A firm that rents out home-care equipment needs a tabletop companion robot for elderly people who live alone or lie in bed for much of the day. It is a small kneeling figure with fixed arms and a screen for a head, which turns and nods toward the person. It stands on the bedside table, watches for falls by day and night, makes video calls, gives reminders, and lets the user call for help with a weak or unsteady hand.

Each unit goes from home to home. Hirers carry it about, push its head by hand and bang on the call control. Between hirings it is wiped down with a mild cleaner, and worn parts are changed with hand tools. It works indoors, at 10 to 35 °C, from the adapter that the firm already stocks.

The maker is a small robot assembly shop. Its forming tools must be plain, with at most one moving side piece each, and it has no hands to spare for finishing large outer surfaces.

| Need | Target or limit |
|---|---|
| Volume | 200 a year |
| Footprint | at most 180 mm wide, 260 mm deep |
| Height, head in any position | at most 400 mm |
| Mass without adapter | at most 3 kg |
| Visible picture width | at least 150 mm |
| Head turn | at least 50° each way, at 60°/s |
| Head nod | at least 15° down and 20° up, at 60°/s |
| Finger press anywhere on the screen | 5 N: the head holds and the robot stays upright |
| Force on a finger caught under the head | at most 140 N (ISO/TS 15066) |
| Force to call for help, anywhere on the control | at most 10 N |
| Supply | 12 V, 7.5 A adapter, 5.5 × 2.1 mm plug; 25 W in use |

---

### What the bedside asks

Three loads shape the robot: a 5 N press on the screen, a hand that pushes the head, and a finger between chin and chest. The picture width leads to an 8 inch panel, 184 × 110 mm outside, and so to a head 200 mm wide. That large head stands on a narrow base, so stability comes first.

### Keeping it upright

The base is 160 mm wide. Eight feet stand at the rim of its floor plate, and the nearest tipping edge is about 72 mm from the neck's axis. The parts add up to about 2.7 kg; to be safe I reckon with 2.5 kg, or 24.5 N, centred near the neck. With the head turned 60°, a press at the top of the screen, 301 mm up, tips the robot at 24.5 × 72 / (301 × 0.91) = 6.4 N. With the head also nodded down it is about 6 N.

The floor plate is therefore 3 mm steel, about 0.7 kg. In aluminium it would be some 0.45 kg lighter, and the 6 N would fall to about 5 N, with no margin left.

### Where the head turns and nods

| Choice | Taken | Rejected, and why |
|---|---|---|
| Nod axis | 10 mm ahead of the neck | Over the neck: at 20° down the chin lies 10 × sin 20° = 3.4 mm lower, more than the estimated 3 mm gap to the chest |
| Turning drive | Servo beside the neck, equal gears | Servo in line: it has no bore, so the head's cables would run outside |
| Finger protection | Slipping clutch | Current limit: a blocked servo still gives 2.2 N m at 1.5 A, or 157 N on a 14 mm lever |
| Computer | Behind the screen | In the base: the screen's ribbon would cross both joints |

### Turning: a hollow neck

The neck shaft is 20 mm across with a 12 mm bore. Three leads of 2.4 to 3.2 mm run up it and twist between a clip at each end. Two 6804 bearings sit 25 mm apart. A 5 N press at the screen's top puts 5 × 187 / 25 = 37 N on the upper one, a small load for that size.

A press at the screen's side edge asks 5 N × 86 mm = 0.43 N m, and the drive gives 0.95 N m rated. Both gears have module 1 and 32 teeth, one brass and one acetal. At rated torque the acetal tooth root sees 59 N / (12 × 1 × 0.36) = 14 MPa, and at the 2.7 N m peak 39 MPa. A pin in the gear's hub meets a post 5° beyond the 60° software limit.

### Nodding: a head that gives way

The same type of servo nods the head, so the firm stocks one spare. Its horn is screwed to a hardened hub, which only a sprung ball in a single notch keeps from turning in the neck's yoke.

The head weighs an estimated 0.9 kg, up to 37 mm ahead of the axis, so it asks 0.33 N m, or 0.42 with drag and starting. The notch's lifting flank is laid out to hold 0.74 N m. A press at the screen's top edge gives 5 N × 92.5 mm = 0.46 N m, and about 0.48 with the head fully raised. The lowering flank rises at 33°: with a friction of 0.11 it holds 38.5 N × 0.018 m × 0.90 = 0.62 N m, and lets go at about 0.65. At 27° it would hold only 0.49, less margin than friction varies.

A finger 14 mm from the axis then feels (0.65 + 0.33) / 0.014 = 70 N. Right under the axis, where the gap closes least, I estimate 120 N. After a slip the ball finds the same notch, so the servo's encoder keeps its zero.

### A call control that can't jam

A cap 58 × 25 mm sits on a flap hinged 27 mm below its middle, so it moves as one wherever it is hit. Two springs and a key switch return it. At the closing point the springs give 2 × 0.34 × 5.7 = 3.9 N and the switch about 0.5 N, so 4.4 N in the middle. By leverage that is 3 N at the top edge and 8 N at the lower. A hard blow ends on two posts against the board, and two standoffs back up the carrier.

### Seeing, hearing and power

A depth module with its own infrared projector and a thermal array watch in the dark. A separate camera serves calls. Two speakers are sealed to slots in the chin, and a microphone sits in each ear tube.

The servos' 2.7 A peaks, 1.3 A for the head and 0.075 A for lamps and controller add up to 6.8 A, within the adapter's 7.5 A. The red switch cuts everything, drives included. It is rated 5 A: a breaker for each servo lets no more than 4.4 A last, but the short 6.8 A peak still passes through it, and a backup that draws 0.7 A would raise the lasting load to 5.1 A. A switch rated for the adapter's 7.5 A must replace it.

### Pieces and how they are made

| Pieces | Material | Process, and what it asks |
|---|---|---|
| Skirt, lap, chest, back, face frame, brow, tub | ABS, 2.4 mm wall | Injection moulding: drafted ribs and bosses, one side piece at most |
| Call button, emblem lens | Translucent resin | Resin printing |
| Button carrier, neck sleeve | PA12 | Powder printing; the sleeve is painted |
| Floor plate | Mild steel, 3 mm | Laser, zinc plating |
| Torso frame, servo plate, yoke, cradle, chassis | 5052 aluminium | Laser, bending where needed; bores in line are reamed after bending |
| Neck shaft, bearing block, spacers | 6061 aluminium | Turning; the shaft's keyway is milled |
| Clutch hub | 16MnCr5 | Turning, milling the notch, then a hard case under the ball |
| Idler pin | Stainless steel 303 | Turning |
| Gears | Brass, acetal | Turning, hobbing |

At 200 a year, printed shells would need no tools, but 1,400 large surfaces would have to be smoothed and painted by hand. Moulded ABS comes out glossy, with bosses and ribs in place. Holes across the mould's opening direction are drilled where a second side piece would be needed.

### Assembly and service

The neck joint is built on the torso frame and screwed to the floor plate with the power board. The skirt drops over them, then the lap with its call button; six screws from below hold both. Chest and back close round the bearing block. The yoke goes on the neck, and the loaded chassis slides into it from the front. Idler pin, hub and horn screws follow, then the plunger is set and both release torques are measured. Brow, face frame and tub close the head.

For service, four screws take off the tub and open the computer and wiring. Four more part the torso.

### Check against the brief

| Target | Verdict |
|---|---|
| Footprint | Met without the clamp: 160 × 233 mm with the socket's rim; with the clamp, to be checked |
| Height | Met: 355 mm at the worst tilt |
| Mass | About 2.7 kg estimated, which leaves 0.3 kg for clamp, backup, the head's baffle and any clutch in the turning joint; to be weighed with them |
| Picture width | Met: 171 mm |
| Turn and nod range | Met: 60° each way; 20° down, 25° up |
| Speed | 90 and 70°/s set; to be tested under load |
| 5 N press, upright | About 6 N on paper; to be tested |
| 5 N press, head holds | 0.48 against 0.62 N m on paper; to be tested on each unit |
| Caught finger | 120 N estimated; to be tested |
| Call force | 8 N at worst by calculation; to be tested |
| Supply | Peak 6.8 A fits the adapter and leaves 0.7 A for the backup's charger and modem, to be checked; the 5 A switch falls short and must be changed; the socket at that peak, and 25 W in use, to be tested |
| Fall watch by day and night | To be tested |
| Wiping down, 10 to 35 °C | To be tested |
| Carrying, banging on the call control | Not shown: the neck's load in a lift by the head, and a blow's load on flap, posts and board, have to be worked out, then tested |
| Worn parts changed with hand tools | Not shown for the felt washer, the nod axis's ball bearing, feet and call button's hinge pins, which are glued: a way to renew them has to be worked out |
| Volume, tools | 200 a year suits these processes; no mould has more than one side piece |

I accept these weak spots, save where I name a change:

- A sideways knock on the crown tips the robot at 24.5 × 72 / 342 = 5 N. The large head on a narrow base allows little more, so a hirer's harder push on the head tips it: that need is missed. A clamp that opens by hand must hold the floor plate to the table; its grip on bedside tables and the load it puts on the neck and the turning gears have to be worked out.
- The turning joint has no clutch, so a hirer who twists the head loads the servo's gears and the acetal teeth. This stays open: the joint must get a slipping clutch, unless a sum shows that the gears bear a hand's twist.
- Without power the head sinks onto its stop, slowed by gearing and a felt washer.
- There is no battery, so a power cut ends the watch. The call control dies with it, so the need to call for help is missed then. A backup battery and a mobile modem must keep that working and report the cut, and the red switch must turn them off too; running time and mass are still open.
- The vents aren't sealed against a spilled drink. From the skirt's vents it would reach the power board, some 35 mm behind them, so moulded walls inside the skirt stand in its way and six holes in the floor plate drain it. The slots in the head's back still need a baffle that lets the computer's warm air out. Pouring and heat have to be tested.

The clamp, the backup, the head's baffle and the stronger switch aren't in the model below yet. I won't release it without all four, nor before the turning joint's clutch and the other points left open above are settled.

design.py (build123d, millimetres) builds the pieces and their assembly, and ends with product, the parts list, where each made piece names the folder of its shop programs. Its other words: bodies: what moves as one, the first standing still; joins: how the copies of a body hold; joints: a tree, each at 0 in the pose drawn; stops: copies that meet at the end of a range; couples: gears, screws, belts and cables; followers: pushed along until they touch; springs: their two ends; cables: drawn only; order: each copy with the way it comes from, and how far; show: about six seconds of the product at work; yearly: how many are made in a year; spec: the ratings, loads, sizes and flows of such a product; drives: what moves each axis. Part 1 of 3:

FILE: design.py
"""A tabletop elderly care robot: a kneeling body, and a screen head that pans and tilts.

Body pieces have their origin on the table under the neck, the tilt joint's on its axis, the head's over the neck at that height; the robot faces -y.
"""
import functools
import math

from build123d import *


ADD, CUT, KEEP = Mode.ADD, Mode.SUBTRACT, Mode.INTERSECT
ALL = (-200, 200)

# ---- axes
PAN, TILT = 47, 21
PAN_LIMIT, TILT_DOWN, TILT_UP = 60, 20, 25
PAN_OVERRUN, TILT_OVERRUN = 5, 2  # from the controller's limits to the hard stops
PIVOT_Z, PIVOT_AHEAD = 209, 10  # the tilt axis lies ahead of the pan axis, so that the chin clears the chest

# ---- all mouldings
WALL, PLAY, RIB, BOSS_D, LAP_JOINT = 2.4, 0.3, 1.2, 7.2, 2.6
DRAFT, SHUT_DRAFT, SHUT_OFF = 0.6, 3, 2.2  # on ribs and bosses; on openings; on long edges where the mould's halves meet
CORNER_R, ROOT_R = WALL / 2, WALL / 4  # inside corners between walls, and at the roots of ribs

# ---- lap and skirt; rows are height, half width, front, rear, fullness of the outline
LAP_ROWS = [(-3, 77.5, -106.5, 73, 3.9), (9, 76.5, -105, 71.5, 3.7), (21, 75.5, -103, 70, 3.5), (33, 74.5, -100.5, 68, 3.3),
            (45, 73, -97, 64.5, 3.1), (56, 70.5, -91.5, 60, 3), (66, 67, -83, 54.5, 2.9), (74.5, 62, -72.5, 48.5, 2.8),
            (81, 55.5, -60.5, 42, 2.8), (86, 47.5, -48, 36, 2.8), (89, 39.5, -37.5, 30.5, 2.8), (90.5, 31, -28, 24, 2.8)]
LAP_DIP = [(-30, 86), (-56, 79), (-84, 67.5)]  # floor of the recess between the knees, y and z
LAP_DIP_HALF, LAP_DIP_TAPER, LAP_CREST = (22, 14), 12, -7
LAP_DIP_END = (-45, 28, 60)  # a low curved step closes it in front: the centre's y, the radius, and its height
SKIRT_Z, SKIRT_TOP, SKIRT_PROUD = 2, 42.5, 3
SKIRT_NOTCH = (34, 16, 54)  # half width and height of the low front, half width at its shoulders
BOX_HALF, BOX_REAR, BOX_TOP, BOX_SEAM, BOX_R, BOX_TAPER = 49, 122, 63, 32, 6, 1
HUMP_HALF, HUMP_REAR, HUMP_TOP, HUMP_TAPER, HUMP_BLEND = 32, 100, 85, 10, 3
LAP_BLEND = 2.5  # where box and hump run into the dome
VENTS = [(-35, 27), (-27, 22), (-19, 18), (-11, 15), (-3, 13.5), (5, 13), (13, 13), (21, 13), (29, 13)]  # y, lower end
VENT_W, VENT_FAN_AT, VENT_FAN = 2.3, (25, 19), [22 + 7.5 * k for k in range(5)]  # five more fan out round each rear corner: its centre, their angles
CALL_Z, CALL_SIZE = 37.5, (58, 25)
IR_Z, IR_Y, IR_SIZE = 8, -106.5, (6.6, 5, 7.6)
SWITCH_AT, SWITCH_TONGUE = (108.5, 19), 14
SWITCH_SUNK, SWITCH_SEAT, SWITCH_HOLE = 2.1, 12.6, 10.2  # the skirt's wall steps in behind the tongue, and the nut grips it all round

# ---- torso; arm rows are height, reach from the arm's middle, half depth, lean of the skin
TORSO_HALF, TORSO_FRONT, TORSO_REAR, TORSO_R, TORSO_SEAM = 41.5, -35.5, 34, 12.5, 5
TORSO_Z, TORSO_TOP, SHOULDER_SLOPE, TORSO_TAPER, TORSO_GAP = 78, 159, 8, 1.3, 0.5
ARM_X, ARM_Z, ARM_BLEND = 36, 80, 1.5
ARM_ROWS = [(ARM_Z, 29, 22.5, 0), (93, 29.5, 22, 0), (106, 28, 20.5, 10), (119, 23.5, 18, 20), (131, 18, 15, 25), (141, 13, 11.5, 30), (147, 9, 8, 45), (149.5, 3, 2.5, 80)]
ELBOW_AT, ELBOW_RADII = (47, TORSO_SEAM, 86), (24.5, 24, 20)
LIP_HALF, LIP_REAR, LIP_Z, LIP_THICK = 27, 72, 101.5, 3
EMBLEM_Z, EMBLEM_D, EMBLEM_LINE = 120, 42, 2.2
LENS_SEAT = 1.9
NECK_D = 42

# ---- head; tub rows are y, half width, crown, chin, upper and lower corner radius
FACE_Y, SEAM_Y, SEAM_Z, FACE_EDGE, FACE_DRAFT = -65, -18, 55, 6, 0.8
BEZEL_Y, BEZEL_STEP = (-50, -48.5), 0.5  # the step behind the frame rises toward the seam
HEAD_HALF, CROWN_Z, CHIN_Z = 100, 128.5, -39.3
HEAD = (HEAD_HALF, CROWN_Z, CHIN_Z, 14, 28)
CROWN_R, CHIN_R, JOWL, JOWL_RUN = 400, 350, 1.5, 20
TUB_ROWS = [(SEAM_Y, *HEAD), (-12, 99.75, 128.3, -39, 14.2, 28), (-4, 99.2, 127.9, -38.3, 14.5, 28), (10, 97.3, 126.6, -35.8, 16, 28), (23, 93.8, 124, -31, 18, 27),
            (34, 88.5, 119.3, -24, 19, 25), (43, 81.5, 111.5, -14.5, 19, 22), (48.5, 72, 101.5, -4, 17, 19), (51, 60, 90, 8, 14, 15)]
OPENING_HALF, OPENING_TOP, OPENING_LOW, OPENING_R, OPENING_EDGE = 86, 92.5, -28.5, (10, 36), 1.5
CHEEK_Y = -60.5
CHEEK_BLEND, NOSE_BLEND, EAR_BLEND, BARREL_BLEND, HOUSING_BLEND = 2.8, 3, 2, 0.7, 1
SWELL_Z, SWELL, SWELL_BLEND = (10, -24), 1.5, 15  # beside the cheeks the frame swells forward
CHEEK_LINE = [(0, 1.5), (6, -1.5), (13, -5), (28, -6.3), (50, -5.3), (70, 0), (OPENING_HALF + 1, 9.5)]
# nose rows are y, half width, top, bottom, corner radius
NOSE_ROWS = [(CHEEK_Y + 1, 14, 1, -19.5, 3.5), (CHEEK_Y - 2, 12, -1.5, -18, 3.5), (CHEEK_Y - 4.5, 9, -5, -16.5, 2.8), (CHEEK_Y - 6.5, 4.5, -9, -14.5, 1.4)]
NOSE_HOLLOW = [(CHEEK_Y + 2.1, 10.5, -2.5, -17, 2.5), (CHEEK_Y - 3.8, 4.5, -8.5, -14.3, 1.2)]
BROW_Y, BROW_RIM, WINDOW_T = -69.5, 2.2, 2
WINDOW_X, WINDOW_Z = (-89.5, 52), (97.5, 121)
WINDOW_TAB = (-81.5, -33.5, 131)  # left, right and top of its raised end
WINDOW_SEAT = BROW_Y + WINDOW_T + 0.2
CREST_REAR, CREST_SLOPE = -11, 30  # the raised end runs back over the crown
EYES = [((0.5, 114.5), 10), ((40, 114.5), 8)]  # the depth module's two cameras
THERMAL_AT = (-57, 124)
CAMERA_AT, CAMERA_D, CAMERA_STEP, BARREL_D, HOOD_REAR = (71.5, 116.5), 25, (28, 1), 33.5, -12
SCOOP_Y, SCOOP_Z, SCOOP_W = -60, 127, 30
EAR_X, EAR_Z, EAR_D, EAR_Y = 100.5, 65, 11.6, (-62.5, 0)
CHIN_SLOTS, CHIN_SLOT_W, CHIN_SLOT_END = [(27.5 + 7.5 * k, FACE_Y + 1 + 1.2 * k) for k in range(5)], 3.2, -25  # x and front end of each
NECK_SLOT = (22, -52, 45)  # half width, front and rear end

# ---- inside the base
PLATE_Z, PLATE_T = 3, 3
PLATE_TOP, POST_Z = PLATE_Z + PLATE_T, 27  # the skirt's tubes meet the lap's bosses at POST_Z
LAP_POSTS, BOX_POSTS = [(s * x, y) for x, y in ((57, -62), (56, 33)) for s in (1, -1)], [(38, 93), (-38, 93)]
FEET = [(s * x, y) for x, y in ((56, -85), (69, -18), (63, 42), (39, 112)) for s in (1, -1)]  # at the plate's rim
BAFFLE_X, BAFFLE_DROP = (56.5, 51), 5  # walls inside the skirt's vents, beside and behind the rear tubes; the rear ones end lower, clear of the vents
DRAINS, DRAIN_D = [(s * x, y) for x, y in ((67, -42), (67, 8), (58, 52)) for s in (1, -1)], 5  # a spilled drink leaves here
PLINTH_HALF, PLINTH_Y, PLINTH_TOP = 37, (-32.3, 30.8), 93
JACK_AT, JACK_HOLE = (0, 19), 8.2
CARRIER_TOP, CARRIER_SCREWS = 53, [(33.5, -72), (-33.5, -72)]
TAB_SCREWS, SHOULDER_SCREWS = [[(s * 28.5, z) for s in (1, -1)] for z in (112, 141)]
TORSO_SCREWS = TAB_SCREWS + SHOULDER_SCREWS
TAB_W, TAB_T, TAB_TOP, TAB_ROOM = 10, 2, 117, 2.16  # two tabs of the lap, clamped between the chest's bosses and the back's posts
KEEPER_Z, KEEPER_GROOVE = 96, (38, 3.15)  # a rib in each torso half centres it in this groove of the bearing block
KEEPER_X = (-12, 24)  # the emblem's lead passes on its left
INSERT_D, INSERT_L = 4, 5.7
CLINCH_D, CLINCH_M4, POST_D = 4.2, 5.4, 7.1  # shanks of self-clinching parts: M2.5 and M3, the M4 nut, the M4 standoff
CLEAR_M2, CLEAR_M3, CLEAR_M4, PILOT_22 = 2.4, 3.4, 4.5, 1.7
GROMMET_HOLE, GROMMET_BORE, GROMMET_D, GROMMET_LIP = 16, 12, 20, 1.5
P_CLIP_R, P_CLIP_T, P_CLIP_W, P_CLIP_REACH = 4.4, 1.2, 9, 10  # outside of its loop, its band, and from screw to bundle
BACKSTOP_X, BACKSTOP_GAP = 47.5, 0.6  # two posts behind the button's carrier take a hard press

# ---- the call button is a flap, hinged below its window, so that it moves as one wherever it is pressed
CALL_HINGE, CALL_SWING, CALL_SEAT, CALL_BOARD_Y = (-95, 10.5), 6, -84, -79.5  # its axis, y and z; degrees; the carrier's back; the board's face
KNUCKLE_D, KNUCKLE_X, CHEEK_X = 7, (17, 25.7), (26, 31)
HINGE_PIN, HINGE_BORE, HINGE_SEAT = (3, 14), 3.2, 3.1  # fast in the knuckles, the pins turn in the carrier's nylon
FLAP_Y, FLAP_LOW, FLAP_REAR = (-97, -93), 17, -87
LUG_X, LUG_D, LUG_Y, LUG_POST = 33.5, 5.6, -89.5, (4.4, 2.6, 4.6)  # a lug at each end; its post guides a spring, and lands on the board
SPRING_WIRE, SPRING_D, SPRING_COILS, SPRING_FREE = 0.4, 5.5, 5, 11.5  # 0.34 N/mm each: the call closes at 4.4 N in the middle, 3 at the top edge, 8 at the lower
SPRING_FITTED = CALL_BOARD_Y - FLAP_REAR

# ---- boards
PCB = 1.6
POWER_SIZE, POWER_AT, POWER_STANDOFF = (80, 52), (0, -52), 10
POWER_HOLES = [(x, y) for x in (-36, 36) for y in (-22, 22)]
POWER_PLUGS = {"inlet": (25, 19), "head": (14, 20), "tilt": (3, 20), "serial": (-8.5, 20), "pan": (-20, 20),
               "emblem": (-34, 9), "call": (-20, -10), "infrared": (-7, -19)}
CALL_BOARD, CALL_HOLES, CALL_PLUG = (84, 22), [(x, z) for x in (38, -38) for z in (7, -7)], (-20, 0)
BACKSTOPS = [(s * BACKSTOP_X, CALL_SEAT + BACKSTOP_GAP + POST_D / 2) for s in (1, -1)]
KEY_H, KEY_STEM, KEY_TRAVEL, KEY_PRELOAD, KEY_SLIDER = 11.6, 3.6, 4, 0.3, (7, 5.4)  # MX key switch; the button at rest holds it in by KEY_PRELOAD
KEY_PEGS = [([(0, 0)], 4), ([(5.08, 0), (-5.08, 0)], 1.7), ([(2.54, 5.08), (-3.81, 2.54)], 1.5)]  # holes for its post, pegs and pins
EMBLEM_BOARD, EMBLEM_BOARD_Y, EMBLEM_HOLES, EMBLEM_PLUG = (46, 44), -25.6, [(-18.5, 17.5), (18.5, -17.5)], (-17, -12)

# ---- serial bus servo, 45 x 25 x 34, output 10.5 from one end
SERVO_W, SERVO_Y, SERVO_H = 25, (-10.5, 34.5), 34
SERVO_HOLES = [(x, y) for x in (-10, 10) for y in (10, 30)]
SERVO_COLLAR = (19.96, 0.9)  # round its output
HORN_D, HORN_TOP, HORN_T, HORN_PCD = 19, 5.5, 4.5, 14
HORN_RECESS, HORN_SCREW_HEAD = (6, 2), 5.5  # the M3 screw that holds the horn on its spline

# ---- pan joint
SHEET, BEND_R = 2, 2
DECK_TOP, FRAME_HALF, FRAME_FOOT, FRAME_Y, FRAME_TONGUE = 76, 37, 54, (-23.5, 26), (22, 60)
FRAME_SCREWS = [(x, y) for x in (-47, 47) for y in (-15, 17)]
MODULE, TEETH, BACKLASH, GEAR_W, PINION_W = 1, 32, 0.1, 12, 12.5
GEAR_SPAN = MODULE * TEETH
HANGER, STOP_R, STOP_PIN_D, STOP_PIN_L, STOP_PIN_HOLE = 30, 22, 5, 16, 4.97
SERVO_TOP = DECK_TOP - HANGER - SHEET
GEAR_Z, HUB_D, HUB_H, STOP_PIN_H = SERVO_TOP + HORN_TOP - 1, 27, 24, 17.5
STOP_ANGLE = math.radians(PAN_LIMIT + PAN_OVERRUN) + math.asin((STOP_PIN_D + POST_D) / 2 / STOP_R)
STOP_POSTS = [(s * STOP_R * math.sin(STOP_ANGLE), -STOP_R * math.cos(STOP_ANGLE)) for s in (1, -1)]  # with the hangers they carry the servo's plate
HANGERS, LOW_CLIP_AT = [(17, 54), (-17, 54)], (7, -16.5)
BEARING_ID, BEARING_OD, BEARING_W, BEARING_SPAN = 20, 32, 7, 25  # 6804
GEAR_BORE, PINION_BORE, PINION_RECESS, PINION_HOLE = 18, 6, (HORN_D + 0.1, 1), 3.2
GEAR_SEAT = GEAR_BORE - 0.03
KEY_W, KEY_L, KEY_Z, KEYWAY_FLOOR, KEYWAY_TOP = 3, 12, 8, 7.2, 10.4  # DIN 6885 A 3 x 3; floor and top from the axis
SET_SCREW, DOG_POINT, DOG_HOLE = (4, 6), (2.5, 2), 2.7  # its point holds the gear up at the shaft's shoulder, against the wave washer
BLOCK_D, BLOCK_H, BLOCK_BORE, BLOCK_SEAT, BLOCK_PCD, BLOCK_PILOT, PILOT_H = 42, 70, 25, 34, 35, 28, 1.8
SHOULDER_D, CLIP_GROOVE, CLIP_BORE, CLIP_T = 29, (33.7, 1.3), 27.2, 1.14  # groove to DIN 472, 32; its ring has no lugs, and clears the shaft's collar
LOW_BEARING_Z = DECK_TOP + BLOCK_SEAT
CLIP_Z = LOW_BEARING_Z + BEARING_SPAN + BEARING_W
SHAFT_D, SHAFT_BORE, SHAFT_COLLAR, SHAFT_HEAD, SHAFT_HEAD_H, SHAFT_PCD, SHAFT_PILOT = 19.99, 12, 23.5, 30, 14, 24, 17
SHAFT_TOP, WAVE_H, TAP_DEPTH = 188, 1, 7.5
BEARING_SPACER = (BEARING_OD - 0.1, SHOULDER_D, BEARING_SPAN - BEARING_W)
SHAFT_SPACER = (SHAFT_COLLAR, BEARING_ID + 0.2, LOW_BEARING_Z - GEAR_Z - HUB_H - WAVE_H)

# ---- inside the head
SEAT_Y = CHEEK_Y + 2
SCREEN_SIZE, SCREEN_Z, SCREEN_Y, GASKET_T = (184, 110, 8), 42, SEAT_Y + 2, 3
SCREEN_SCREWS = [(x, z) for x in (-68, 68) for z in (-40, 40)]
CHASSIS_Y, CHASSIS_T, CHASSIS_HALF, CHASSIS_Z = -42, 1.5, 96.5, (-22, 115)
CHASSIS_BACK = CHASSIS_Y + CHASSIS_T
FACE_BOSSES, BROW_BOSSES = [(x, -18) for x in (68, 44, -44, -68)], [(90, 102.5), (-90, 102.5)]  # a driver passes the clutch hub to the inner pair
FACE_POSTS, BROW_POSTS = [[(s * 94.8, z) for s in (1, -1)] for z in (47, 78)]  # beside the screen: they hold the seam's ends against the gasket
POST_W = 4.4
TUB_SCREWS = [(84, 4), (-84, 4), (84, 86), (-77, 107)]
DEPTH_AT, DEPTH_SIZE, DEPTH_PITCH = (6.5, 110), (89.8, 19, 25), 45
DEPTH_SCREWS = [(DEPTH_AT[0] + s * DEPTH_PITCH / 2, DEPTH_AT[1]) for s in (1, -1)]
CAMERA_BACK, CAMERA_TUBE, CAMERA_SCREWS = -24, CAMERA_D + 4.5, [(-6, -6.5), (6, -6.5)]
THERMAL_CAN, THERMAL_PUPIL, THERMAL_HOLE = (8.03, 11.25), 3.9, 5  # TO-39, as the MLX90640 of 55 x 35 degrees
THERMAL_POCKET = (8.4, 1.4)  # in the window's back: the can's face lies 0.7 under its front, which leaves 38 degrees free each way
THERMAL_Y, THERMAL_SCREWS = WINDOW_SEAT - THERMAL_POCKET[1] + 0.1 + THERMAL_CAN[1], [(-11, 0), (11, 0)]
COMPUTER_AT, COMPUTER_HOLES, HEAD_STANDOFF = (0, 74), [(x, z) for x in (-38.5, 38.5) for z in (-24, 24)], 8
CONVERTER_AT, CONVERTER_HOLES = (56, 26), [(-18, -8), (18, 8)]
RIBBON_AT, USB_NOTCH, USB_PLUG = (-52, 74), (-52, -36, 103), (10, 12, 19)  # left, right and floor of the notch; the plug's body
SPEAKER_AT, SPEAKER_SIZE, SPEAKER_MOUTH, SPEAKER_LEAN, SPEAKER_TAPE = (44, -42, -33), (35, 30, 7), (28, 22), 7.3, 2
MIC_Y, MIC_SIZE, MIC_BOOT, MIC_GAP = EAR_Y[0] + WALL, (4, 1.5), (5.9, 3.5), 0.5
ANTENNA_AT = (sum(WINDOW_TAB[:2]) / 2, -27)

# ---- tilt joint
YOKE_IN, YOKE_Y, YOKE_FAN = 26, (-15, 24), 35  # the left cheek fans out round the stop's slot
YOKE_Z = SHAFT_TOP - PIVOT_Z
SLEEVE_Z, SLEEVE_SCREWS = 148, [(18.5, PIVOT_AHEAD), (-18.5, PIVOT_AHEAD)]
SHIELD_R, SHIELD_ANGLE, SHIELD_HALF, SHIELD_T = (37.3, 51), (91, 103), 19, 2  # ahead of the neck and behind it
POCKET_X, POCKET_Z, POCKET_REAR = (23.5, 24.9), (-18.8, -17.4), (-44.1, -35)  # sides and roof close the chin's slot down to the shield; rear ends of roof and sides
YOKE_BORE, CLUTCH_SEAT, COLLAR_SEAT = 8, 22, 20  # reamed in line: the yoke's seats for idler pin and clutch, and the cradle's for bearing and servo
FELT_R, FELT_T, FELT_OPEN = (11.5, 15), 4, 114  # squeezed to 3.5; open at the top, round two of the servo's screws
TILT_SERVO_X, CRADLE_GAP, FORK_PLAY = YOKE_IN - HORN_TOP, 2.3, 1  # the head slides into the fork so far to the left, and the horn's screws draw it over
CRADLE_X, CRADLE_Z, CRADLE_LOBE = (CRADLE_GAP - YOKE_IN, TILT_SERVO_X + SHEET), (12, 44), 16
CRADLE_FACE, CRADLE_REAR, HIGH_CLIP_AT = PIVOT_AHEAD + CHASSIS_BACK, 26, (18, 38)
CRADLE_SCREWS = [(x, z) for x in (-12, 10) for z in (22, 37)]
IDLER_D, IDLER_OD, IDLER_W, IDLER_LIP = 5, 10, 4, (11.6, 0.8)  # MF105ZZ
IDLER_SEAT, IDLER_JOURNAL, IDLER_FLOAT = IDLER_OD + 0.02, IDLER_D - 0.01, 0.6  # the servo's horn alone locates the head sideways, through the clutch hub's flange
IDLER_FLANGE, IDLER_FLANGE_T, IDLER_STUDS = 25, 3, [(9, 0), (-9, 0)]
IDLER_PILOT, IDLER_SHOULDER = YOKE_BORE - 0.04, SHEET + CRADLE_GAP - IDLER_LIP[1] - IDLER_FLOAT
IDLER_L = IDLER_SHOULDER + IDLER_FLOAT + IDLER_W + 1
TILT_STOP_R, TILT_STOP_ANGLE, TILT_STOP_D, TILT_STOP_L = 26, 45, 8, 5

# ---- overload clutch: the tilt servo's horn is screwed to a hub, which only a sprung ball in its one notch keeps from turning in the yoke
CLUTCH_JOURNAL, CLUTCH_LEAD = CLUTCH_SEAT - 0.1, 0.4  # greased, as are flange and rim; the seat's chamfer clears the journal's root
CLUTCH_RECESS, CLUTCH_BORE = (HORN_D + 0.1, 1.5), 6.5  # the recess centres the horn by its rim, and the bore clears the horn's own screw
CLUTCH_FLANGE, CLUTCH_RIM, CLUTCH_POCKET = (38, 4.7), (34, 12), (28, 2)  # diameter, and how far from the cheek each ends
NOTCH_DEPTH, NOTCH_ROOT = 1.2, 1.6
NOTCH_LIFT, NOTCH_LOWER = (37, 2), (33, 2.8)  # slope and shoulder radius: one flank holds 0.74 N m and lets go at 0.76, the other holds 0.62 and lets go at 0.65
PLUNGER_D, PLUNGER_L, PLUNGER_BALL, PLUNGER_GAP = 8, 18, 4.5, 0.15  # as GN 615.3; its end stands so far off the rim, and keeps the flange on the cheek
PLUNGER_X, PLUNGER_NUT = 37, (10.5, 12.7, 5.5)  # shank, body and height of the self-clinching M8 nut
BRACKET_Y, BRACKET_W = 27, 20  # the right cheek's rear edge is bent outward to carry it


# ---------------------------------------------------------------- sketch planes and plain features
def level(z):
    return Plane.XY.offset(z)


def front(y):
    """Seen from the front: x across, z up."""
    return Plane.XZ.offset(-y)


def side(x):
    """Seen from the right: y across, z up."""
    return Plane.YZ.offset(x)


PLANES, WAYS = {"x": side, "y": front, "z": level}, {"x": Vector(1, 0, 0), "y": Vector(0, 1, 0), "z": Vector(0, 0, 1)}


def rise(run, angle):
    return run * math.tan(math.radians(angle))


def both(*points):
    """Each point and its twin on the left."""
    return [(s * p[0], *p[1:]) for p in points for s in (1, -1)]


def about(middle, width):
    return middle - width / 2, middle + width / 2


def polar(r, angle):
    return r * math.cos(math.radians(angle)), r * math.sin(math.radians(angle))


def circle_of(pcd, count=4, start=45):
    return [polar(pcd / 2, start + 360 * k / count) for k in range(count)]


def shifted(points, by):
    return [(u + by[0], v + by[1]) for u, v in points]


def block(xs, ys, zs, mode=ADD):
    with Locations((min(xs), min(ys), min(zs))):
        Box(*(max(v) - min(v) for v in (xs, ys, zs)), align=Align.MIN, mode=mode)


def rounds(axis, points, d, start, end, mode=ADD):
    """Round bosses, or holes, along x, y or z from start to end."""
    with Locations(*[PLANES[axis]((start + end) / 2) * Pos(*p) for p in points]):
        Cylinder(d / 2, abs(end - start), mode=mode)


def cones(axis, points, d, tip, root, mode=ADD, draft=DRAFT):
    """Moulded bosses, or cored holes: d at the tip, growing toward the root."""
    places = [Plane((PLANES[axis](tip) * Pos(*p)).position, z_dir=WAYS[axis] * (root - tip)) for p in points]
    with Locations(*places):
        Cone(d / 2, d / 2 + rise(abs(root - tip), draft), abs(root - tip), align=(Align.CENTER, Align.CENTER, Align.MIN), mode=mode)


def rib(axis, us, vs, tip, root, mode=ADD, draft=DRAFT, corner=0):
    """A moulded rib, or pocket: us by vs at the tip, growing toward the root."""
    grow = rise(abs(root - tip), draft)
    size = [max(w) - min(w) + 2 * grow for w in (us, vs)]
    with BuildSketch(PLANES[axis](root), mode=Mode.PRIVATE) as foot:
        with Locations((sum(us) / 2, sum(vs) / 2)):
            RectangleRounded(*size, corner + grow) if corner else Rectangle(*size)
    face = foot.sketch.faces()[0]
    extrude(face if face.normal_at().dot(WAYS[axis]) * (tip - root) > 0 else -face, amount=abs(root - tip), taper=draft, mode=mode)


def insert_holes(axis, points, mouth, floor):
    """The tapered seat of a heat-set insert, cored on down to the wall."""
    cones(axis, points, INSERT_D + 0.04 - 2 * rise(abs(floor - mouth), DRAFT), floor, mouth, CUT)


def turned(*profile, mode=ADD):
    """Revolves a half section of (radius, z) about z."""
    with BuildSketch(Plane.XZ, mode=Mode.PRIVATE) as section:
        Polygon(*profile, align=None)
    revolve(section.sketch, Axis.Z, mode=mode)


def prism(outline, y0, y1, mode=ADD):
    """An outline seen from the front, from y0 back to y1."""
    extrude(front(y0) * outline, amount=y1 - y0, dir=(0, 1, 0), mode=mode)


def flared(outline, grow, tip, root, mode=ADD, draft=DRAFT):
    """A drafted prism along y: outline(grow) at the tip, growing toward the root."""
    loft([front(tip) * outline(grow), front(root) * outline(grow + rise(abs(root - tip), draft))], ruled=True, mode=mode)


def slot_outline(size, at=(0, 0), grow=0):
    with BuildSketch(mode=Mode.PRIVATE) as slot:
        with Locations(at):
            SlotOverall(size[0] + 2 * grow, size[1] + 2 * grow)
    return slot.sketch


def blend_in(builder, fitting, radius, end=SEAM_Y):
    """Adds a fitting to a shell, and rounds the corner between them, but for where they end at that y."""
    before = builder.part
    add(fitting)
    fillet([e for e in new_edges(before, fitting, combined=builder.part) if abs(e.center().Y - end) > 0.01], radius)


def ring(outside, bore, height):
    with BuildPart(mode=Mode.PRIVATE) as part:
        rounds("z", [(0, 0)], outside, 0, height)
        rounds("z", [(0, 0)], bore, 0, height, CUT)
    return part.part


# ---------------------------------------------------------------- the body's outer shapes; with an inset, the rooms inside them
def lap_outline(half, y0, y1, n, count=32):
    """Points round a full oval, from the middle of the rear."""
    points = []
    for k in range(count):
        c, s = polar(1, 90 + 360 * k / count)
        r = (abs(c) ** n + abs(s) ** n) ** (-1 / n)
        points.append((half * r * c, (y0 + y1) / 2 + (y1 - y0) / 2 * r * s))
    return points


@functools.cache
def lap_body(inset=0):
    with BuildPart() as lap:
        for k, (z, half, y0, y1, n) in enumerate(LAP_ROWS):
            below, above = LAP_ROWS[max(k - 1, 0)], LAP_ROWS[min(k + 1, len(LAP_ROWS) - 1)]
            lean = math.atan2(above[2] - below[2] + below[1] - above[1], 2 * (above[0] - below[0]))
            step = inset * math.cos(lean)
            points = lap_outline(half - step, y0 + step, y1 - step, n)
            with BuildSketch(level(z - inset * math.sin(lean))):
                with BuildLine():
                    add(Edge.make_spline([Vector(*p) for p in points], periodic=True, parameters=list(range(len(points) + 1))))
                make_face()
        loft()
    return lap.part


@functools.cache
def lap_dip(grow=0):
    (y0, z0), _, (y1, z1) = LAP_DIP
    a, b = (h + grow for h in LAP_DIP_HALF)
    with BuildPart() as dip:
        with BuildSketch(side(0)):
            with BuildLine():
                ThreePointArc(*[(y, z - grow) for y, z in LAP_DIP])
                Polyline((y1, z1 - grow), (y1, z0 + 10), (y0, z0 + 10), (y0, z0 - grow))
            make_face()
        extrude(amount=BOX_HALF, both=True)
        for s in (1, -1):
            along = Vector(s * (a - b), y0 - y1, z0 - z1)
            up = Vector(s * rise(1, LAP_DIP_TAPER), 0, 1)
            split(bisect_by=Plane((s * b, y1, z1), z_dir=along.cross(up) * s), keep=Keep.BOTTOM)
        y, r, z = LAP_DIP_END
        cones("z", [(0, y)], 2 * (r + grow), z, z0 + 20, KEEP, LAP_DIP_TAPER)
    return dip.part


@functools.cache
def box_body(inset=0):
    at_top = inset + rise(BOX_TOP - inset - BOX_SEAM, BOX_TAPER)
    with BuildPart() as box:
        rib("z", (at_top - BOX_HALF, BOX_HALF - at_top), (30, BOX_REAR - at_top), BOX_TOP - inset, -5, draft=BOX_TAPER)
        fillet([e for e in box.edges() if e.center().Z > 0 and e.center().Y > 40], BOX_R - inset)
    return box.part


@functools.cache
def hump_body(inset=0):
    with BuildPart() as hump:
        with BuildSketch(level(BOX_TOP - 8)):
            with Locations((0, HUMP_REAR / 2)):
                Rectangle(2 * (HUMP_HALF - inset), HUMP_REAR - 2 * inset)
        extrude(amount=HUMP_TOP - BOX_TOP + 8 - inset, taper=HUMP_TAPER)
        fillet(hump.edges().group_by(Axis.Z)[-1] + hump.edges().group_by(Axis.Z)[1], BOX_R - 1 - inset)
    return hump.part


def lap_skin():
    """Dome, box and hump, blended into each other."""
    with BuildPart(mode=Mode.PRIVATE) as skin:
        add([box_body(), hump_body()])
        block(about(0, 80), (-10, 40), (BOX_TOP - 10, BOX_TOP))
        lid = next(f for f in skin.faces().filter_by(Axis.Z) if f.inner_wires())
        fillet(lid.inner_wires()[0].edges(), HUMP_BLEND)
        add(lap_body())
        dome = skin.faces().filter_by(GeomType.BSPLINE).sort_by(SortBy.AREA)[-1]
        fillet([e for e in dome.edges() if e.center().Y > 20 and 0 < e.center().Z < HUMP_TOP + 0.1], LAP_BLEND)
    return skin.part


def plinth_body(inset=0):
    """Stands on the lap inside the torso, and clocks it."""
    with BuildPart(mode=Mode.PRIVATE) as plinth:
        rib("z", (inset - PLINTH_HALF, PLINTH_HALF - inset), (PLINTH_Y[0] + inset, PLINTH_Y[1] - inset), PLINTH_TOP - inset, TORSO_Z, draft=1, corner=TORSO_R - 1 - inset)
    return plinth.part


@functools.cache
def above_skirt(drop=0):
    """All that lies above the skirt's upper edge."""
    low_half, low, high_half = SKIRT_NOTCH
    with BuildPart() as above:
        with BuildSketch(mode=Mode.PRIVATE) as notch:
            right = [(low_half + drop / 2, low - drop), (high_half + drop / 2, SKIRT_TOP - drop), (150, SKIRT_TOP - drop), (150, 150)]
            Polygon(*right, *[(-x, z) for x, z in right[::-1]], align=None)
            fillet([v for v in notch.vertices() if abs(v.X) < 90], 9)
        prism(notch.sketch, ALL[0], 0)
        block((-150, 150), (0, ALL[1]), (SKIRT_TOP - drop, 150))
    return above.part


def box_gap():
    """Where the lap's rear box passes the skirt's high wall."""
    with BuildPart(mode=Mode.PRIVATE) as gap:
        rib("z", (-BOX_HALF - PLAY, BOX_HALF + PLAY), (40, 160), BOX_SEAM, 100, draft=1)
    return gap.part


@functools.cache
def vent_bars():
    """What opens the vents in the skirt's flanks: they run up over its shoulder."""
    with BuildPart(mode=Mode.PRIVATE) as ray:
        rib("z", (35, 65), about(0, VENT_W), VENTS[-1][1], SKIRT_TOP + 2)
    with BuildPart() as bars:
        for y, low in VENTS:
            rib("z", (-90, 90), about(y, VENT_W), low, SKIRT_TOP + 2)
        with Locations(*[Pos(s * VENT_FAN_AT[0], VENT_FAN_AT[1]) * Rot(0, 0, 90 - s * (90 - angle)) for angle in VENT_FAN for s in (1, -1)]):
            add(ray.part)
        add(lap_body(WALL - SKIRT_PROUD + 0.1), mode=CUT)
    return bars.part


def call_outline(grow=0):
    return slot_outline(CALL_SIZE, (0, CALL_Z), grow)


def call_opening():
    with BuildPart(mode=Mode.PRIVATE) as opening:
        flared(call_outline, 0.3, -88, -125, draft=1)
    return opening.part


def infrared_notch():
    with BuildPart(mode=Mode.PRIVATE) as notch:
        rib("z", about(0, IR_SIZE[0] + 0.4), (IR_Y - 6, IR_Y + 9), IR_Z, 25, draft=SHUT_DRAFT)
    return notch.part


def switch_recess():
    """The power switch's seat, open upward for the lap's tongue."""
    y, z = SWITCH_AT
    with BuildPart(mode=Mode.PRIVATE) as recess:
        rib("z", (SWITCH_X - rise(2, BOX_TAPER), BOX_HALF + 5), about(y, SWITCH_TONGUE + 2 * PLAY), z + 2, BOX_SEAM + 2, draft=BOX_TAPER)
        with BuildSketch(Plane(SWITCH)):
            Circle(SWITCH_SEAT / 2)
            with Locations((-2, 0)):
                Rectangle(4, SWITCH_SEAT)
        extrude(amount=5)
    return recess.part


def boss_pockets():
    """Room for the lap's bosses beside the skirt's ribs."""
    with BuildPart(mode=Mode.PRIVATE) as pockets:
        cones("z", LAP_POSTS + BOX_POSTS, BOSS_D + 1.4, POST_Z - 0.5, SKIRT_TOP, draft=SHUT_DRAFT)
    return pockets.part


def screw_wells(points, foot, skin):
    with BuildPart(mode=Mode.PRIVATE) as wells:
        cones("y", points, 7, foot + WALL, skin + 1, draft=1)
    return wells.part


def torso_wells():
    return [screw_wells(TAB_SCREWS, TORSO_SEAM + TAB_ROOM, TORSO_REAR), screw_wells(SHOULDER_SCREWS, TORSO_SEAM, TORSO_REAR)]


def neck_notch(way):
    """The opening round the neck; in the chest it widens in straight lines to the seam."""
    r = NECK_D / 2 + 0.8
    with BuildPart(mode=Mode.PRIVATE) as notch:
        with BuildSketch(level(SLEEVE_Z)):
            Circle(r)
            if way < 0:
                x, y = polar(r, -SHUT_DRAFT)
                wide = x + rise(r - y, SHUT_DRAFT)
                Polygon((x, y), (wide, r), (-wide, r), (-x, y), align=None)
        extrude(amount=50, dir=(0, 0, 1))
    return notch.part


@functools.cache
def torso_body(way, inset=0):
    """Chest and arms on one side of the seam: way is -1 for the front, 1 for the back."""
    face, slope = (TORSO_FRONT, SHOULDER_SLOPE) if way < 0 else (TORSO_REAR, 1)
    walls = [((s * TORSO_HALF, TORSO_SEAM, TORSO_Z), (s, way * rise(1, 1.5), rise(1, TORSO_TAPER))) for s in (1, -1)]
    walls += [((0, face, TORSO_Z), (0, way, rise(1, TORSO_TAPER))), ((0, TORSO_SEAM, TORSO_TOP), (0, way * rise(1, slope), 1))]
    other_half = (ALL, (TORSO_SEAM, -100 * way), ALL)
    with BuildPart() as elbow:
        Sphere(1, rotation=(90, 0, 0))
        scale(by=tuple(r - inset for r in ELBOW_RADII))
    with BuildPart() as elbows:
        add(Pos(*ELBOW_AT) * elbow.part)
        mirror(about=Plane.YZ)
        block(*other_half, CUT)
    with BuildPart() as arm:
        for z, reach, half, lean in ARM_ROWS:
            inward, lower = polar(inset, lean)
            with BuildSketch(level(z - lower)):
                with Locations((ARM_X - inset * (z == ARM_ROWS[-1][0]), TORSO_SEAM)):  # its tip stays inside the torso
                    Ellipse(reach - inward, half - inward, rotation=180)
        loft()
    with BuildPart() as torso:
        block((-60, 60), (TORSO_SEAM - 20 * way, 60 * way), (ARM_Z, 180))
        for at, normal in walls:
            split(bisect_by=Plane(at, z_dir=normal).offset(-inset), keep=Keep.BOTTOM)
        fillet([e for e in torso.edges() if e.center().Z > ARM_Z + 1 and (e.center().Y - TORSO_SEAM) * way > -10], TORSO_R - inset)
        add([arm.part, arm.part.mirror(Plane.YZ)])
        block(*other_half, CUT)
        creases = [e for e in torso.faces().filter_by(GeomType.BSPLINE).edges() if e.center().Z > ARM_Z + 1 and abs(e.center().Y - TORSO_SEAM) > 0.01]
        fillet(creases, ARM_BLEND + inset)
        add(split(elbows.part, level(ARM_Z), Keep.TOP, Mode.PRIVATE))
        if not inset:
            skins = [f for f in torso.faces() if ELBOW_AT[2] < f.bounding_box().max.Z < ELBOW_AT[2] + ELBOW_RADII[2]]
            fillet([e for f in skins for e in f.edges() if e.center().Z > ELBOW_AT[2] + 1 and abs(e.center().Y - TORSO_SEAM) > 0.01], CORNER_R)
        add(split(elbows.part, level(ARM_Z), Keep.BOTTOM, Mode.PRIVATE))
    return torso.part


@functools.cache
def torso_seat(gap=TORSO_GAP):
    """The lap's top, as the torso's lower edge follows it."""
    with BuildPart() as seat:
        add(lap_body(-gap))
        add(lap_dip(-gap), mode=CUT)
        add(hump_body(-gap))
    return seat.part


@functools.cache
def chest_seat(gap=TORSO_GAP):
    """Behind the lap's widest line the chest's edge runs straight to the seam."""
    with BuildPart() as seat:
        extrude(section(lap_body(-gap - 0.2), front(LAP_CREST), mode=Mode.PRIVATE), amount=60, dir=(0, 1, 0))
        add(lap_body(-gap) - lap_dip(-gap))
    return seat.part


def emblem_plane():
    return Plane(Pos(0, TORSO_FRONT + rise(EMBLEM_Z - TORSO_Z, TORSO_TAPER), EMBLEM_Z) * Rot(90 - TORSO_TAPER, 0, 0))


def emblem_outline(grow=0):
    """The lit lines on the chest: a ring, a frame and its stem."""
    edges = ((grow, ADD), (-EMBLEM_LINE - grow, CUT))
    with BuildSketch(mode=Mode.PRIVATE) as lines:
        for edge, mode in edges:
            Circle(EMBLEM_D / 2 + edge, mode=mode)
        for edge, mode in edges:
            with BuildSketch(mode=mode) as frame:
                with Locations((0, 3)):
                    Trapezoid(26.5 + 2 * edge, 19.5 + 2 * edge, 85)
                fillet(frame.vertices(), 4.5 + edge)
        for edge, mode in edges:
            with Locations((0, -13.8)):
                RectangleRounded(7.6 + 2 * edge, 17.4 + 2 * edge, 3.2 + edge, mode=mode)
    return lines.sketch


# ---------------------------------------------------------------- the head's outer shapes; with an inset, the rooms inside them
def arch(half, crest, radius, corner, inset):
    """An arched edge: its middle, and three points on its right corner. A negative radius hangs."""
    way, hub = math.copysign(1, radius), Vector(0, crest - radius)
    centre = hub + Vector(half - corner, way * math.sqrt((abs(radius) - corner) ** 2 - (half - corner) ** 2))
    out = (centre - hub).normalized()
    middle = (out + Vector(1, 0)).normalized()
    return [Vector(0, crest - way * inset), *(centre + v * (corner - inset) for v in (out, middle, Vector(1, 0)))]


def arched_outline(upper, lower, jowl=0):
    """The face between two arches; with jowl, its sides swell out to the lower one."""
    twin = lambda v: Vector(-v.X, v.Y)
    with BuildSketch(mode=Mode.PRIVATE) as outline:
        with BuildLine():
            for crest, *corner in (upper, lower):
                ThreePointArc(twin(corner[0]), crest, corner[0])
            for hand in (Vector, twin):
                ThreePointArc(*map(hand, upper[1:]))
                ThreePointArc(*map(hand, lower[1:]))
                start = Vector(upper[3].X, lower[3].Y + jowl)
                Line(hand(upper[3]), hand(start))
                if jowl:
                    Bezier(*map(hand, (start, start - Vector(0, jowl / 2), lower[3] + Vector(0, jowl / 2), lower[3])))
        make_face()
    return outline.sketch


def head_outline(grow=0, sizes=HEAD):
    half, top, low, r_top, r_low = sizes
    return arched_outline(arch(half, top, CROWN_R, r_top, -grow), arch(half + JOWL, low, -CHIN_R, r_low, -grow), JOWL_RUN)


def opening_outline(grow=0):
    """The inner edge of the face frame, round screen and cheeks."""
    return arched_outline(arch(OPENING_HALF, OPENING_TOP, 10 * CROWN_R, OPENING_R[0], -grow), arch(OPENING_HALF, OPENING_LOW, -1.5 * CHIN_R, OPENING_R[1], -grow))


def sight_outline():
    """What shows of the screen above the cheeks."""
    with BuildSketch(mode=Mode.PRIVATE) as outline:
        with BuildLine():
            for s in (1, -1):
                line = [(s * x, z) for x, z in CHEEK_LINE]
                Spline(*line, tangents=((s, 0), (s, 0.7)))
                Polyline(line[-1], (line[-1][0], OPENING_TOP + 5), (0, OPENING_TOP + 5))
        make_face()
        add(opening_outline(-0.4), mode=KEEP)
    return outline.sketch


def window_outline(grow=0):
    (x0, x1), (z0, z1), (t0, t1, top) = WINDOW_X, WINDOW_Z, WINDOW_TAB
    with BuildSketch(mode=Mode.PRIVATE) as outline:
        with Locations(((x0 + x1) / 2, (z0 + z1) / 2)):
            SlotOverall(x1 - x0 + 2 * grow, z1 - z0 + 2 * grow)
        with Locations(((t0 + t1) / 2, top - 8)):
            RectangleRounded(t1 - t0 + 2 * grow, 16 + 2 * grow, 1.8 + grow)
        fillet([v for v in outline.vertices() if abs(v.Y - z1 - grow) < 2.5 and min(abs(v.X - t0 + grow), abs(v.X - t1 - grow)) < 1e-4], 3.8 - grow)
    return outline.sketch


@functools.cache
def mask_body(inset=0):
    """The head ahead of its upright seam."""
    face, ahead, (high, low) = FACE_Y + inset, FACE_Y - SWELL - 1, SWELL_Z
    stations = [(ahead, inset), (SEAM_Y + 1, inset)] if inset else [(ahead, BEZEL_STEP), (BEZEL_Y[0], BEZEL_STEP), (BEZEL_Y[1], 0), (SEAM_Y, 0)]
    with BuildPart() as mask:
        loft([front(y) * head_outline(-under - rise(SEAM_Y - y, FACE_DRAFT)) for y, under in stations], ruled=True)
        with BuildSketch(side(0)) as profile:
            with BuildLine():
                ThreePointArc((face, high), (face - SWELL, (high + low) / 2), (face, low))
                Polyline((face, low), (face, ALL[0]), (ahead - 1, ALL[0]), (ahead - 1, ALL[1]), (face, ALL[1]), (face, high))
            make_face()
            fillet(profile.vertices().filter_by_position(Axis.Y, low - 1, high + 1), SWELL_BLEND)
        extrude(amount=ALL[1], both=True, mode=CUT)
        fillet([e for e in mask.edges() if e.bounding_box().max.Y < face + 0.1 and e.bounding_box().size.Z > 0.01], FACE_EDGE - inset)
    return mask.part


@functools.cache
def tub_body(inset=0):
    sections = []
    for k, (y, *sizes) in enumerate(TUB_ROWS):
        before, after = TUB_ROWS[max(k - 1, 0)], TUB_ROWS[min(k + 1, len(TUB_ROWS) - 1)]
        lean = {0: 0, len(TUB_ROWS) - 1: math.pi / 2}.get(k, math.atan2(before[1] - after[1], after[0] - before[0]))
        ahead = LAP_JOINT + 1 if k == 0 and inset else 0
        sections.append(front(y - inset * math.sin(lean) - ahead) * head_outline(-inset * math.cos(lean), sizes))
    with BuildPart() as tub:
        loft(sections)
    return tub.part


def brow_fittings(inset=0):
    """The window's housing, the ridge above it, the camera barrel and the ears, up to the seam."""
    past, floor = SEAM_Y + bool(inset), WINDOW_SEAT + 0.7 * inset
    with BuildPart(mode=Mode.PRIVATE) as housing:
        flared(window_outline, BROW_RIM - inset, floor if inset else BROW_Y, past)
        if not inset:
            fillet(housing.faces().sort_by(Axis.Y)[0].edges(), 0.8)
    with BuildPart(mode=Mode.PRIVATE) as ridge:
        flared(head_outline, -1 - (inset or BEZEL_STEP), floor if inset else BROW_Y + 1.5, FACE_Y + 9)
        if not inset:
            fillet(ridge.faces().sort_by(Axis.Y)[0].edges(), 2)
        block((WINDOW_TAB[1] - 2, CAMERA_AT[0] - 12 - 3 * inset), ALL, (WINDOW_Z[1] - 4, 140), KEEP)
    with BuildPart(mode=Mode.PRIVATE) as ears:
        cones("y", both((EAR_X, EAR_Z)), EAR_D - 2 * inset - 2 * rise(SEAM_Y - EAR_Y[0] - inset, DRAFT), EAR_Y[0] + inset, past)
        if inset:
            for x, z in both((EAR_X - 3, EAR_Z)):
                rib("y", about(x, 6), about(z, 2 * (WALL - inset) + 3.6), MIC_Y, past)
        else:
            fillet(ears.edges().filter_by(GeomType.CIRCLE).group_by(Axis.Y)[0], 1.5)
    with BuildPart(mode=Mode.PRIVATE) as barrel:
        if inset:
            cones("y", [CAMERA_AT], BARREL_D - 2 * inset - 0.1, CAMERA_BACK + inset, past)
        else:
            cones("y", [CAMERA_AT], BARREL_D - 2 * rise(SEAM_Y - BROW_Y, DRAFT), BROW_Y, past)
            fillet(barrel.faces().sort_by(Axis.Y)[0].edges(), 1.5)
    return [housing.part, ridge.part, ears.part, barrel.part]


def tub_fittings(inset=0):
    """The rear ends of the window's housing, the camera barrel and the ears."""
    ahead = SEAM_Y - (LAP_JOINT + 1) * bool(inset)
    with BuildPart(mode=Mode.PRIVATE) as crest:
        flared(window_outline, BROW_RIM + rise(SEAM_Y - BROW_Y, DRAFT) - inset - rise(20, 1), SEAM_Y + 20, ahead, draft=1)
        split(bisect_by=Plane((0, CREST_REAR, WINDOW_TAB[2] + BROW_RIM), z_dir=(0, 1, rise(1, CREST_SLOPE))).offset(-inset), keep=Keep.BOTTOM)
    with BuildPart(mode=Mode.PRIVATE) as hood:
        cones("y", [CAMERA_AT], BARREL_D - 2 * inset - 2 * rise(HOOD_REAR - SEAM_Y, SHUT_DRAFT), HOOD_REAR - inset, ahead, draft=SHUT_DRAFT)
        fillet(hood.faces().sort_by(Axis.Y)[-1].edges(), 3 - inset)
    with BuildPart(mode=Mode.PRIVATE) as ears:
        d = EAR_D - 2 * inset - 2 * rise(EAR_Y[1] - SEAM_Y, 1)
        cones("y", both((EAR_X, EAR_Z)), d, EAR_Y[1] - inset, ahead, draft=1)
        fillet(ears.edges().filter_by(GeomType.CIRCLE).group_by(Axis.Y)[-1], d / 2 - 0.6)
        if inset:
            for x, z in both((EAR_X - 3, EAR_Z)):
                rib("y", about(x, 6), about(z, 2 * (WALL - inset) + 4.4), EAR_Y[1] - 6, ahead)
    return [crest.part, hood.part, ears.part]


def nose_body(rows=NOSE_ROWS):
    with BuildPart(mode=Mode.PRIVATE) as nose:
        for y, half, top, low, r in rows:
            with BuildSketch(front(y)) as section:
                Polygon((-half, low), (half, low), (half / 5, top), (-half / 5, top), align=None)
                fillet(section.vertices(), r)
        loft()
    return nose.part

def level_seam(lift=0):
    """Between face frame and brow; it falls toward the rear."""
    return Plane((0, FACE_Y, SEAM_Z + lift), z_dir=(0, rise(1, SHUT_OFF), 1))


def neck_slot(end):
    """The opening under the head, from the seam to that end."""
    half, way = NECK_SLOT[0], math.copysign(1, end - SEAM_Y)
    mouth = SEAM_Y - 8 * way
    wide = half + rise(abs(end - mouth), SHUT_OFF)
    with BuildPart(mode=Mode.PRIVATE) as slot:
        with BuildSketch(level(-80)) as plan:
            Polygon(*[(half, end), (-half, end), (-wide, mouth), (wide, mouth)][::int(way)], align=None)
            fillet([v for v in plan.vertices() if abs(v.Y - end) < 1e-4], 10)
        extrude(amount=68, dir=(0, 0, 1))
    return slot.part


@functools.cache
def chin_bars():
    """What opens the speaker slots."""
    with BuildPart() as bars:
        for x, start in both(*CHIN_SLOTS):
            rib("z", about(x, CHIN_SLOT_W - 0.2), (start, CHIN_SLOT_END), CHIN_Z + x * x / (2 * CHIN_R) + 5, -55, draft=2)
    return bars.part


def camera_bore(grow=0):
    with BuildPart(mode=Mode.PRIVATE) as bore:
        cones("y", [CAMERA_AT], CAMERA_D + PLAY + 2 * grow, CAMERA_BACK + grow, BROW_Y - 5)
        cones("y", [CAMERA_AT], CAMERA_STEP[0], BROW_Y + CAMERA_STEP[1], BROW_Y - 5, draft=SHUT_DRAFT)
    return bore.part


def camera_scoop():
    with BuildPart(mode=Mode.PRIVATE) as scoop:
        rib("y", about(CAMERA_AT[0], SCOOP_W), (SCOOP_Z, 140), SCOOP_Y, SEAM_Y + 2, draft=SHUT_DRAFT)
    return scoop.part


# ---------------------------------------------------------------- mouldings of the body
def skirt_moulding():
    """A ring, open below: its tubes carry the lap, and its inward flange closes the gap to it."""
    with BuildPart() as room:
        add(lap_body(WALL - SKIRT_PROUD))
        add(above_skirt(WALL), mode=CUT)
    with BuildPart() as tail:
        add(box_body())
        block(ALL, ALL, (BOX_SEAM, 100), CUT)
    with BuildPart() as ribs:  # they carry the tubes for the screws from the base plate to the lap
        for x, y in LAP_POSTS:
            rib("z", (x, 1.5 * x), about(y, RIB), PLATE_TOP + 0.5, SKIRT_TOP - 0.5)
        (beside, behind), y0, y1 = BAFFLE_X, LAP_POSTS[0][1], LAP_POSTS[-1][1]
        for s in (1, -1):  # baffles keep a spilled drink off the live parts
            rib("z", about(s * beside, RIB), (y0, y1), PLATE_TOP + 0.5, SKIRT_TOP - 0.5)
            rib("z", about(s * behind, RIB), (y1, 70), PLATE_TOP + 0.5, SKIRT_TOP - BAFFLE_DROP)
            rib("z", (s * behind, s * (behind + 3)), about(y1, RIB), PLATE_TOP + 0.5, SKIRT_TOP - BAFFLE_DROP)
        add(lap_body(-1.5), mode=KEEP)
    with BuildPart() as skirt:
        add(lap_body(-SKIRT_PROUD))
        add(above_skirt(), mode=CUT)
        fillet([e for e in skirt.edges() if e.geom_type != GeomType.LINE and e.bounding_box().min.Z > SKIRT_NOTCH[1] - 1 and e.bounding_box().size.Y > 0.01], 1.8)
        add(box_gap(), mode=CUT)
        add(tail.part)
        block(ALL, ALL, (-10, SKIRT_Z), CUT)
        for hollow in (room.part, lap_body(SKIRT_PROUD), box_body(WALL), vent_bars()):
            add(hollow, mode=CUT)
        under = SWITCH_SEAT / 2 + WALL
        rib("z", (SWITCH_X - WALL + rise(under, BOX_TAPER), BOX_HALF - WALL / 2), about(SWITCH_AT[0], 2 * under), SWITCH_AT[1] - under, BOX_SEAM, draft=BOX_TAPER)
        add(switch_recess(), mode=CUT)
        block(about(0, IR_SIZE[0]), (IR_Y, IR_Y + IR_SIZE[1]), (IR_Z - 2, IR_Z))  # the receiver's shelf
        add(infrared_notch(), mode=CUT)
        add(ribs.part)
        for x, y in BOX_POSTS:
            rib("z", (x, math.copysign(BOX_HALF - 1.2, x)), about(y, RIB), PLATE_TOP + 0.5, BOX_SEAM - 0.5)
        add(boss_pockets(), mode=CUT)
        cones("z", LAP_POSTS + BOX_POSTS, BOSS_D, PLATE_TOP, POST_Z)
        cones("z", LAP_POSTS + BOX_POSTS, CLEAR_M3, POST_Z, PLATE_TOP, CUT)
    return skirt.part


def make_skirt():
    with BuildPart() as skirt:
        add(skirt_moulding())
        rounds("y", [JACK_AT], JACK_HOLE, BOX_REAR - 5, BOX_REAR + 5, CUT)  # drilled for the power socket
        rounds("x", [SWITCH_AT], SWITCH_HOLE, SWITCH_X - WALL - 1, BOX_HALF, CUT)
    return skirt.part


def lap_moulding():
    """The domed lap with its rear box and hump."""
    rim = BOX_SEAM + PLAY
    with BuildPart() as room:
        add(lap_body(WALL))
        add(lap_dip(WALL), mode=CUT)
    with BuildPart() as under:
        add(lap_body(-0.2))
        block(ALL, ALL, (SKIRT_TOP + PLAY, 100), CUT)
    with BuildPart() as box:
        add(box_body())
        block(ALL, ALL, (rim, SKIRT_TOP + PLAY), KEEP)
        add(under.part, mode=CUT)
    with BuildPart() as bosses:
        cones("z", LAP_POSTS, BOSS_D, POST_Z, 90)
        cones("z", CARRIER_SCREWS, BOSS_D, CARRIER_TOP, 90)
        for x, y in LAP_POSTS:
            rib("z", (x, 1.5 * x), about(y, RIB), SKIRT_TOP + 2, 90)
        insert_holes("z", LAP_POSTS, POST_Z, 85)
        insert_holes("z", CARRIER_SCREWS, CARRIER_TOP, 85)
        add(lap_body(WALL - 0.4), mode=KEEP)
    with BuildPart() as box_bosses:
        cones("z", BOX_POSTS, BOSS_D, POST_Z, BOX_TOP)
        for x, y in BOX_POSTS:
            rib("z", (x, 1.5 * x), about(y, RIB), BOX_SEAM + 2, BOX_TOP)
        insert_holes("z", BOX_POSTS, POST_Z, BOX_TOP)
        add(box_body(WALL - 0.4), mode=KEEP)
    with BuildPart() as lap:
        add(lap_skin())
        add(lap_dip(), mode=CUT)
        add(above_skirt(-PLAY), mode=KEEP)
        add([box.part, plinth_body()])
        for hollow in (room.part, box_body(WALL), hump_body(WALL), plinth_body(WALL), call_opening()):
            add(hollow, mode=CUT)
        add([bosses.part, box_bosses.part])
        rib("z", (SWITCH_X + PLAY, BOX_HALF - 0.2), about(SWITCH_AT[0], SWITCH_TONGUE), SWITCH_AT[1] + 2 + PLAY, rim + 0.5)  # the tongue over the power button
        rounds("x", [SWITCH_AT], SWITCH_SEAT, BOX_HALF - 4, BOX_HALF + 1, CUT)
        for x, _ in TAB_SCREWS:
            rib("z", about(x, TAB_W), about(TORSO_SEAM + TAB_ROOM / 2, TAB_T), TAB_TOP, PLINTH_TOP - 1)
        rounds("z", [(0, 0)], BLOCK_D + 4, PLINTH_TOP - WALL - 1, PLINTH_TOP + 1, CUT)
        rounds("z", [(EMBLEM_PLUG[0], -19)], 13, PLINTH_TOP - WALL - 1, PLINTH_TOP + 1, CUT)  # passes the emblem's plug
    return lap.part


def make_lap():
    with BuildPart() as lap:
        add(lap_moulding())
        rounds("y", TAB_SCREWS, CLEAR_M3 + 0.2, TORSO_SEAM - 1, TORSO_SEAM + TAB_ROOM + 1, CUT)  # drilled
    return lap.part


def seam_outline(inset):
    """The torso's outline at its seam, so far inside the skin."""
    return torso_body(-1, inset).faces().sort_by(Axis.Y)[-1]


def keeper(way):
    """The rib that centres a torso half on the neck, in the groove of the bearing block."""
    with BuildPart(mode=Mode.PRIVATE) as part:
        rib("y", KEEPER_X, about(KEEPER_Z, 1.9), way * 12, (TORSO_FRONT if way < 0 else TORSO_REAR) - way * 1.5)
        rounds("z", [(0, 0)], KEEPER_GROOVE[0] + 0.6, KEEPER_Z - 3, KEEPER_Z + 3, CUT)
    return part.part


def make_chest():
    """The torso's front half, with the front of the fixed arms."""
    board_screws = shifted(EMBLEM_HOLES, (0, EMBLEM_Z))
    with BuildPart() as bosses:
        cones("y", TORSO_SCREWS, BOSS_D, TORSO_SEAM, TORSO_FRONT, draft=1)
        insert_holes("y", TORSO_SCREWS, TORSO_SEAM, TORSO_FRONT)
        cones("y", board_screws, 4.4, EMBLEM_BOARD_Y - PCB, TORSO_FRONT)
        add(torso_body(-1, WALL - 0.4), mode=KEEP)
    with BuildPart() as chest:
        add(torso_body(-1))
        extrude(seam_outline(WALL / 2 + 0.05), amount=LAP_JOINT, dir=(0, 1, 0))  # tongue
        extrude(seam_outline(WALL - 0.15), amount=LAP_JOINT, dir=(0, 1, 0), mode=CUT)
        add(torso_body(-1, WALL), mode=CUT)
        add(chest_seat(), mode=CUT)
        add(bosses.part)
        blend_in(chest, keeper(-1), ROOT_R, TORSO_SEAM)
        rounds("y", board_screws, PILOT_22, EMBLEM_BOARD_Y - PCB - 5.6, EMBLEM_BOARD_Y, CUT)
        add(neck_notch(-1), mode=CUT)
        extrude(emblem_plane().offset(1) * emblem_outline(0.15), amount=WALL + 2, dir=(0, 1, 0), mode=CUT)
        with Locations(emblem_plane() * Pos(0, 0, -LENS_SEAT - 1)):  # bars behind the lens carry what the lit lines cut free
            with Locations((0, 3), (0, -13)):
                Box(EMBLEM_D + 3, 1.6, 2)
    return chest.part


def make_back():
    """The torso's rear half, with the ledge above the hump."""
    with BuildPart() as posts:
        cones("y", TAB_SCREWS, 10.2, TORSO_SEAM + TAB_ROOM, TORSO_REAR, draft=1)
        cones("y", SHOULDER_SCREWS, 10.2, TORSO_SEAM, TORSO_REAR, draft=1)
        add(torso_body(1, WALL - 0.4), mode=KEEP)
    with BuildPart() as lip:
        rib("y", about(0, 2 * LIP_HALF), about(LIP_Z, LIP_THICK), LIP_REAR, TORSO_REAR - 8)
        fillet(lip.faces().sort_by(Axis.Y)[-1].edges().filter_by(Axis.Z), 10)
        fillet([e for e in lip.edges() if e.bounding_box().size.Z < 1 and e.center().Y > TORSO_REAR], 1.2)
    with BuildPart() as back:
        add(torso_body(1))
        blend_in(back, lip.part, CORNER_R, TORSO_SEAM)
        add(torso_body(1, WALL), mode=CUT)
        extrude(seam_outline(WALL / 2 - 0.15), amount=LAP_JOINT + 0.2, dir=(0, 1, 0), mode=CUT)  # rebate
        add(torso_seat(), mode=CUT)
        add(posts.part)
        blend_in(back, keeper(1), ROOT_R, TORSO_SEAM)
        rounds("y", TORSO_SCREWS, CLEAR_M3 + 0.2, TORSO_SEAM, TORSO_SEAM + TAB_ROOM + WALL, CUT)
        add(torso_wells(), mode=CUT)
        add(neck_notch(1), mode=CUT)
    return back.part
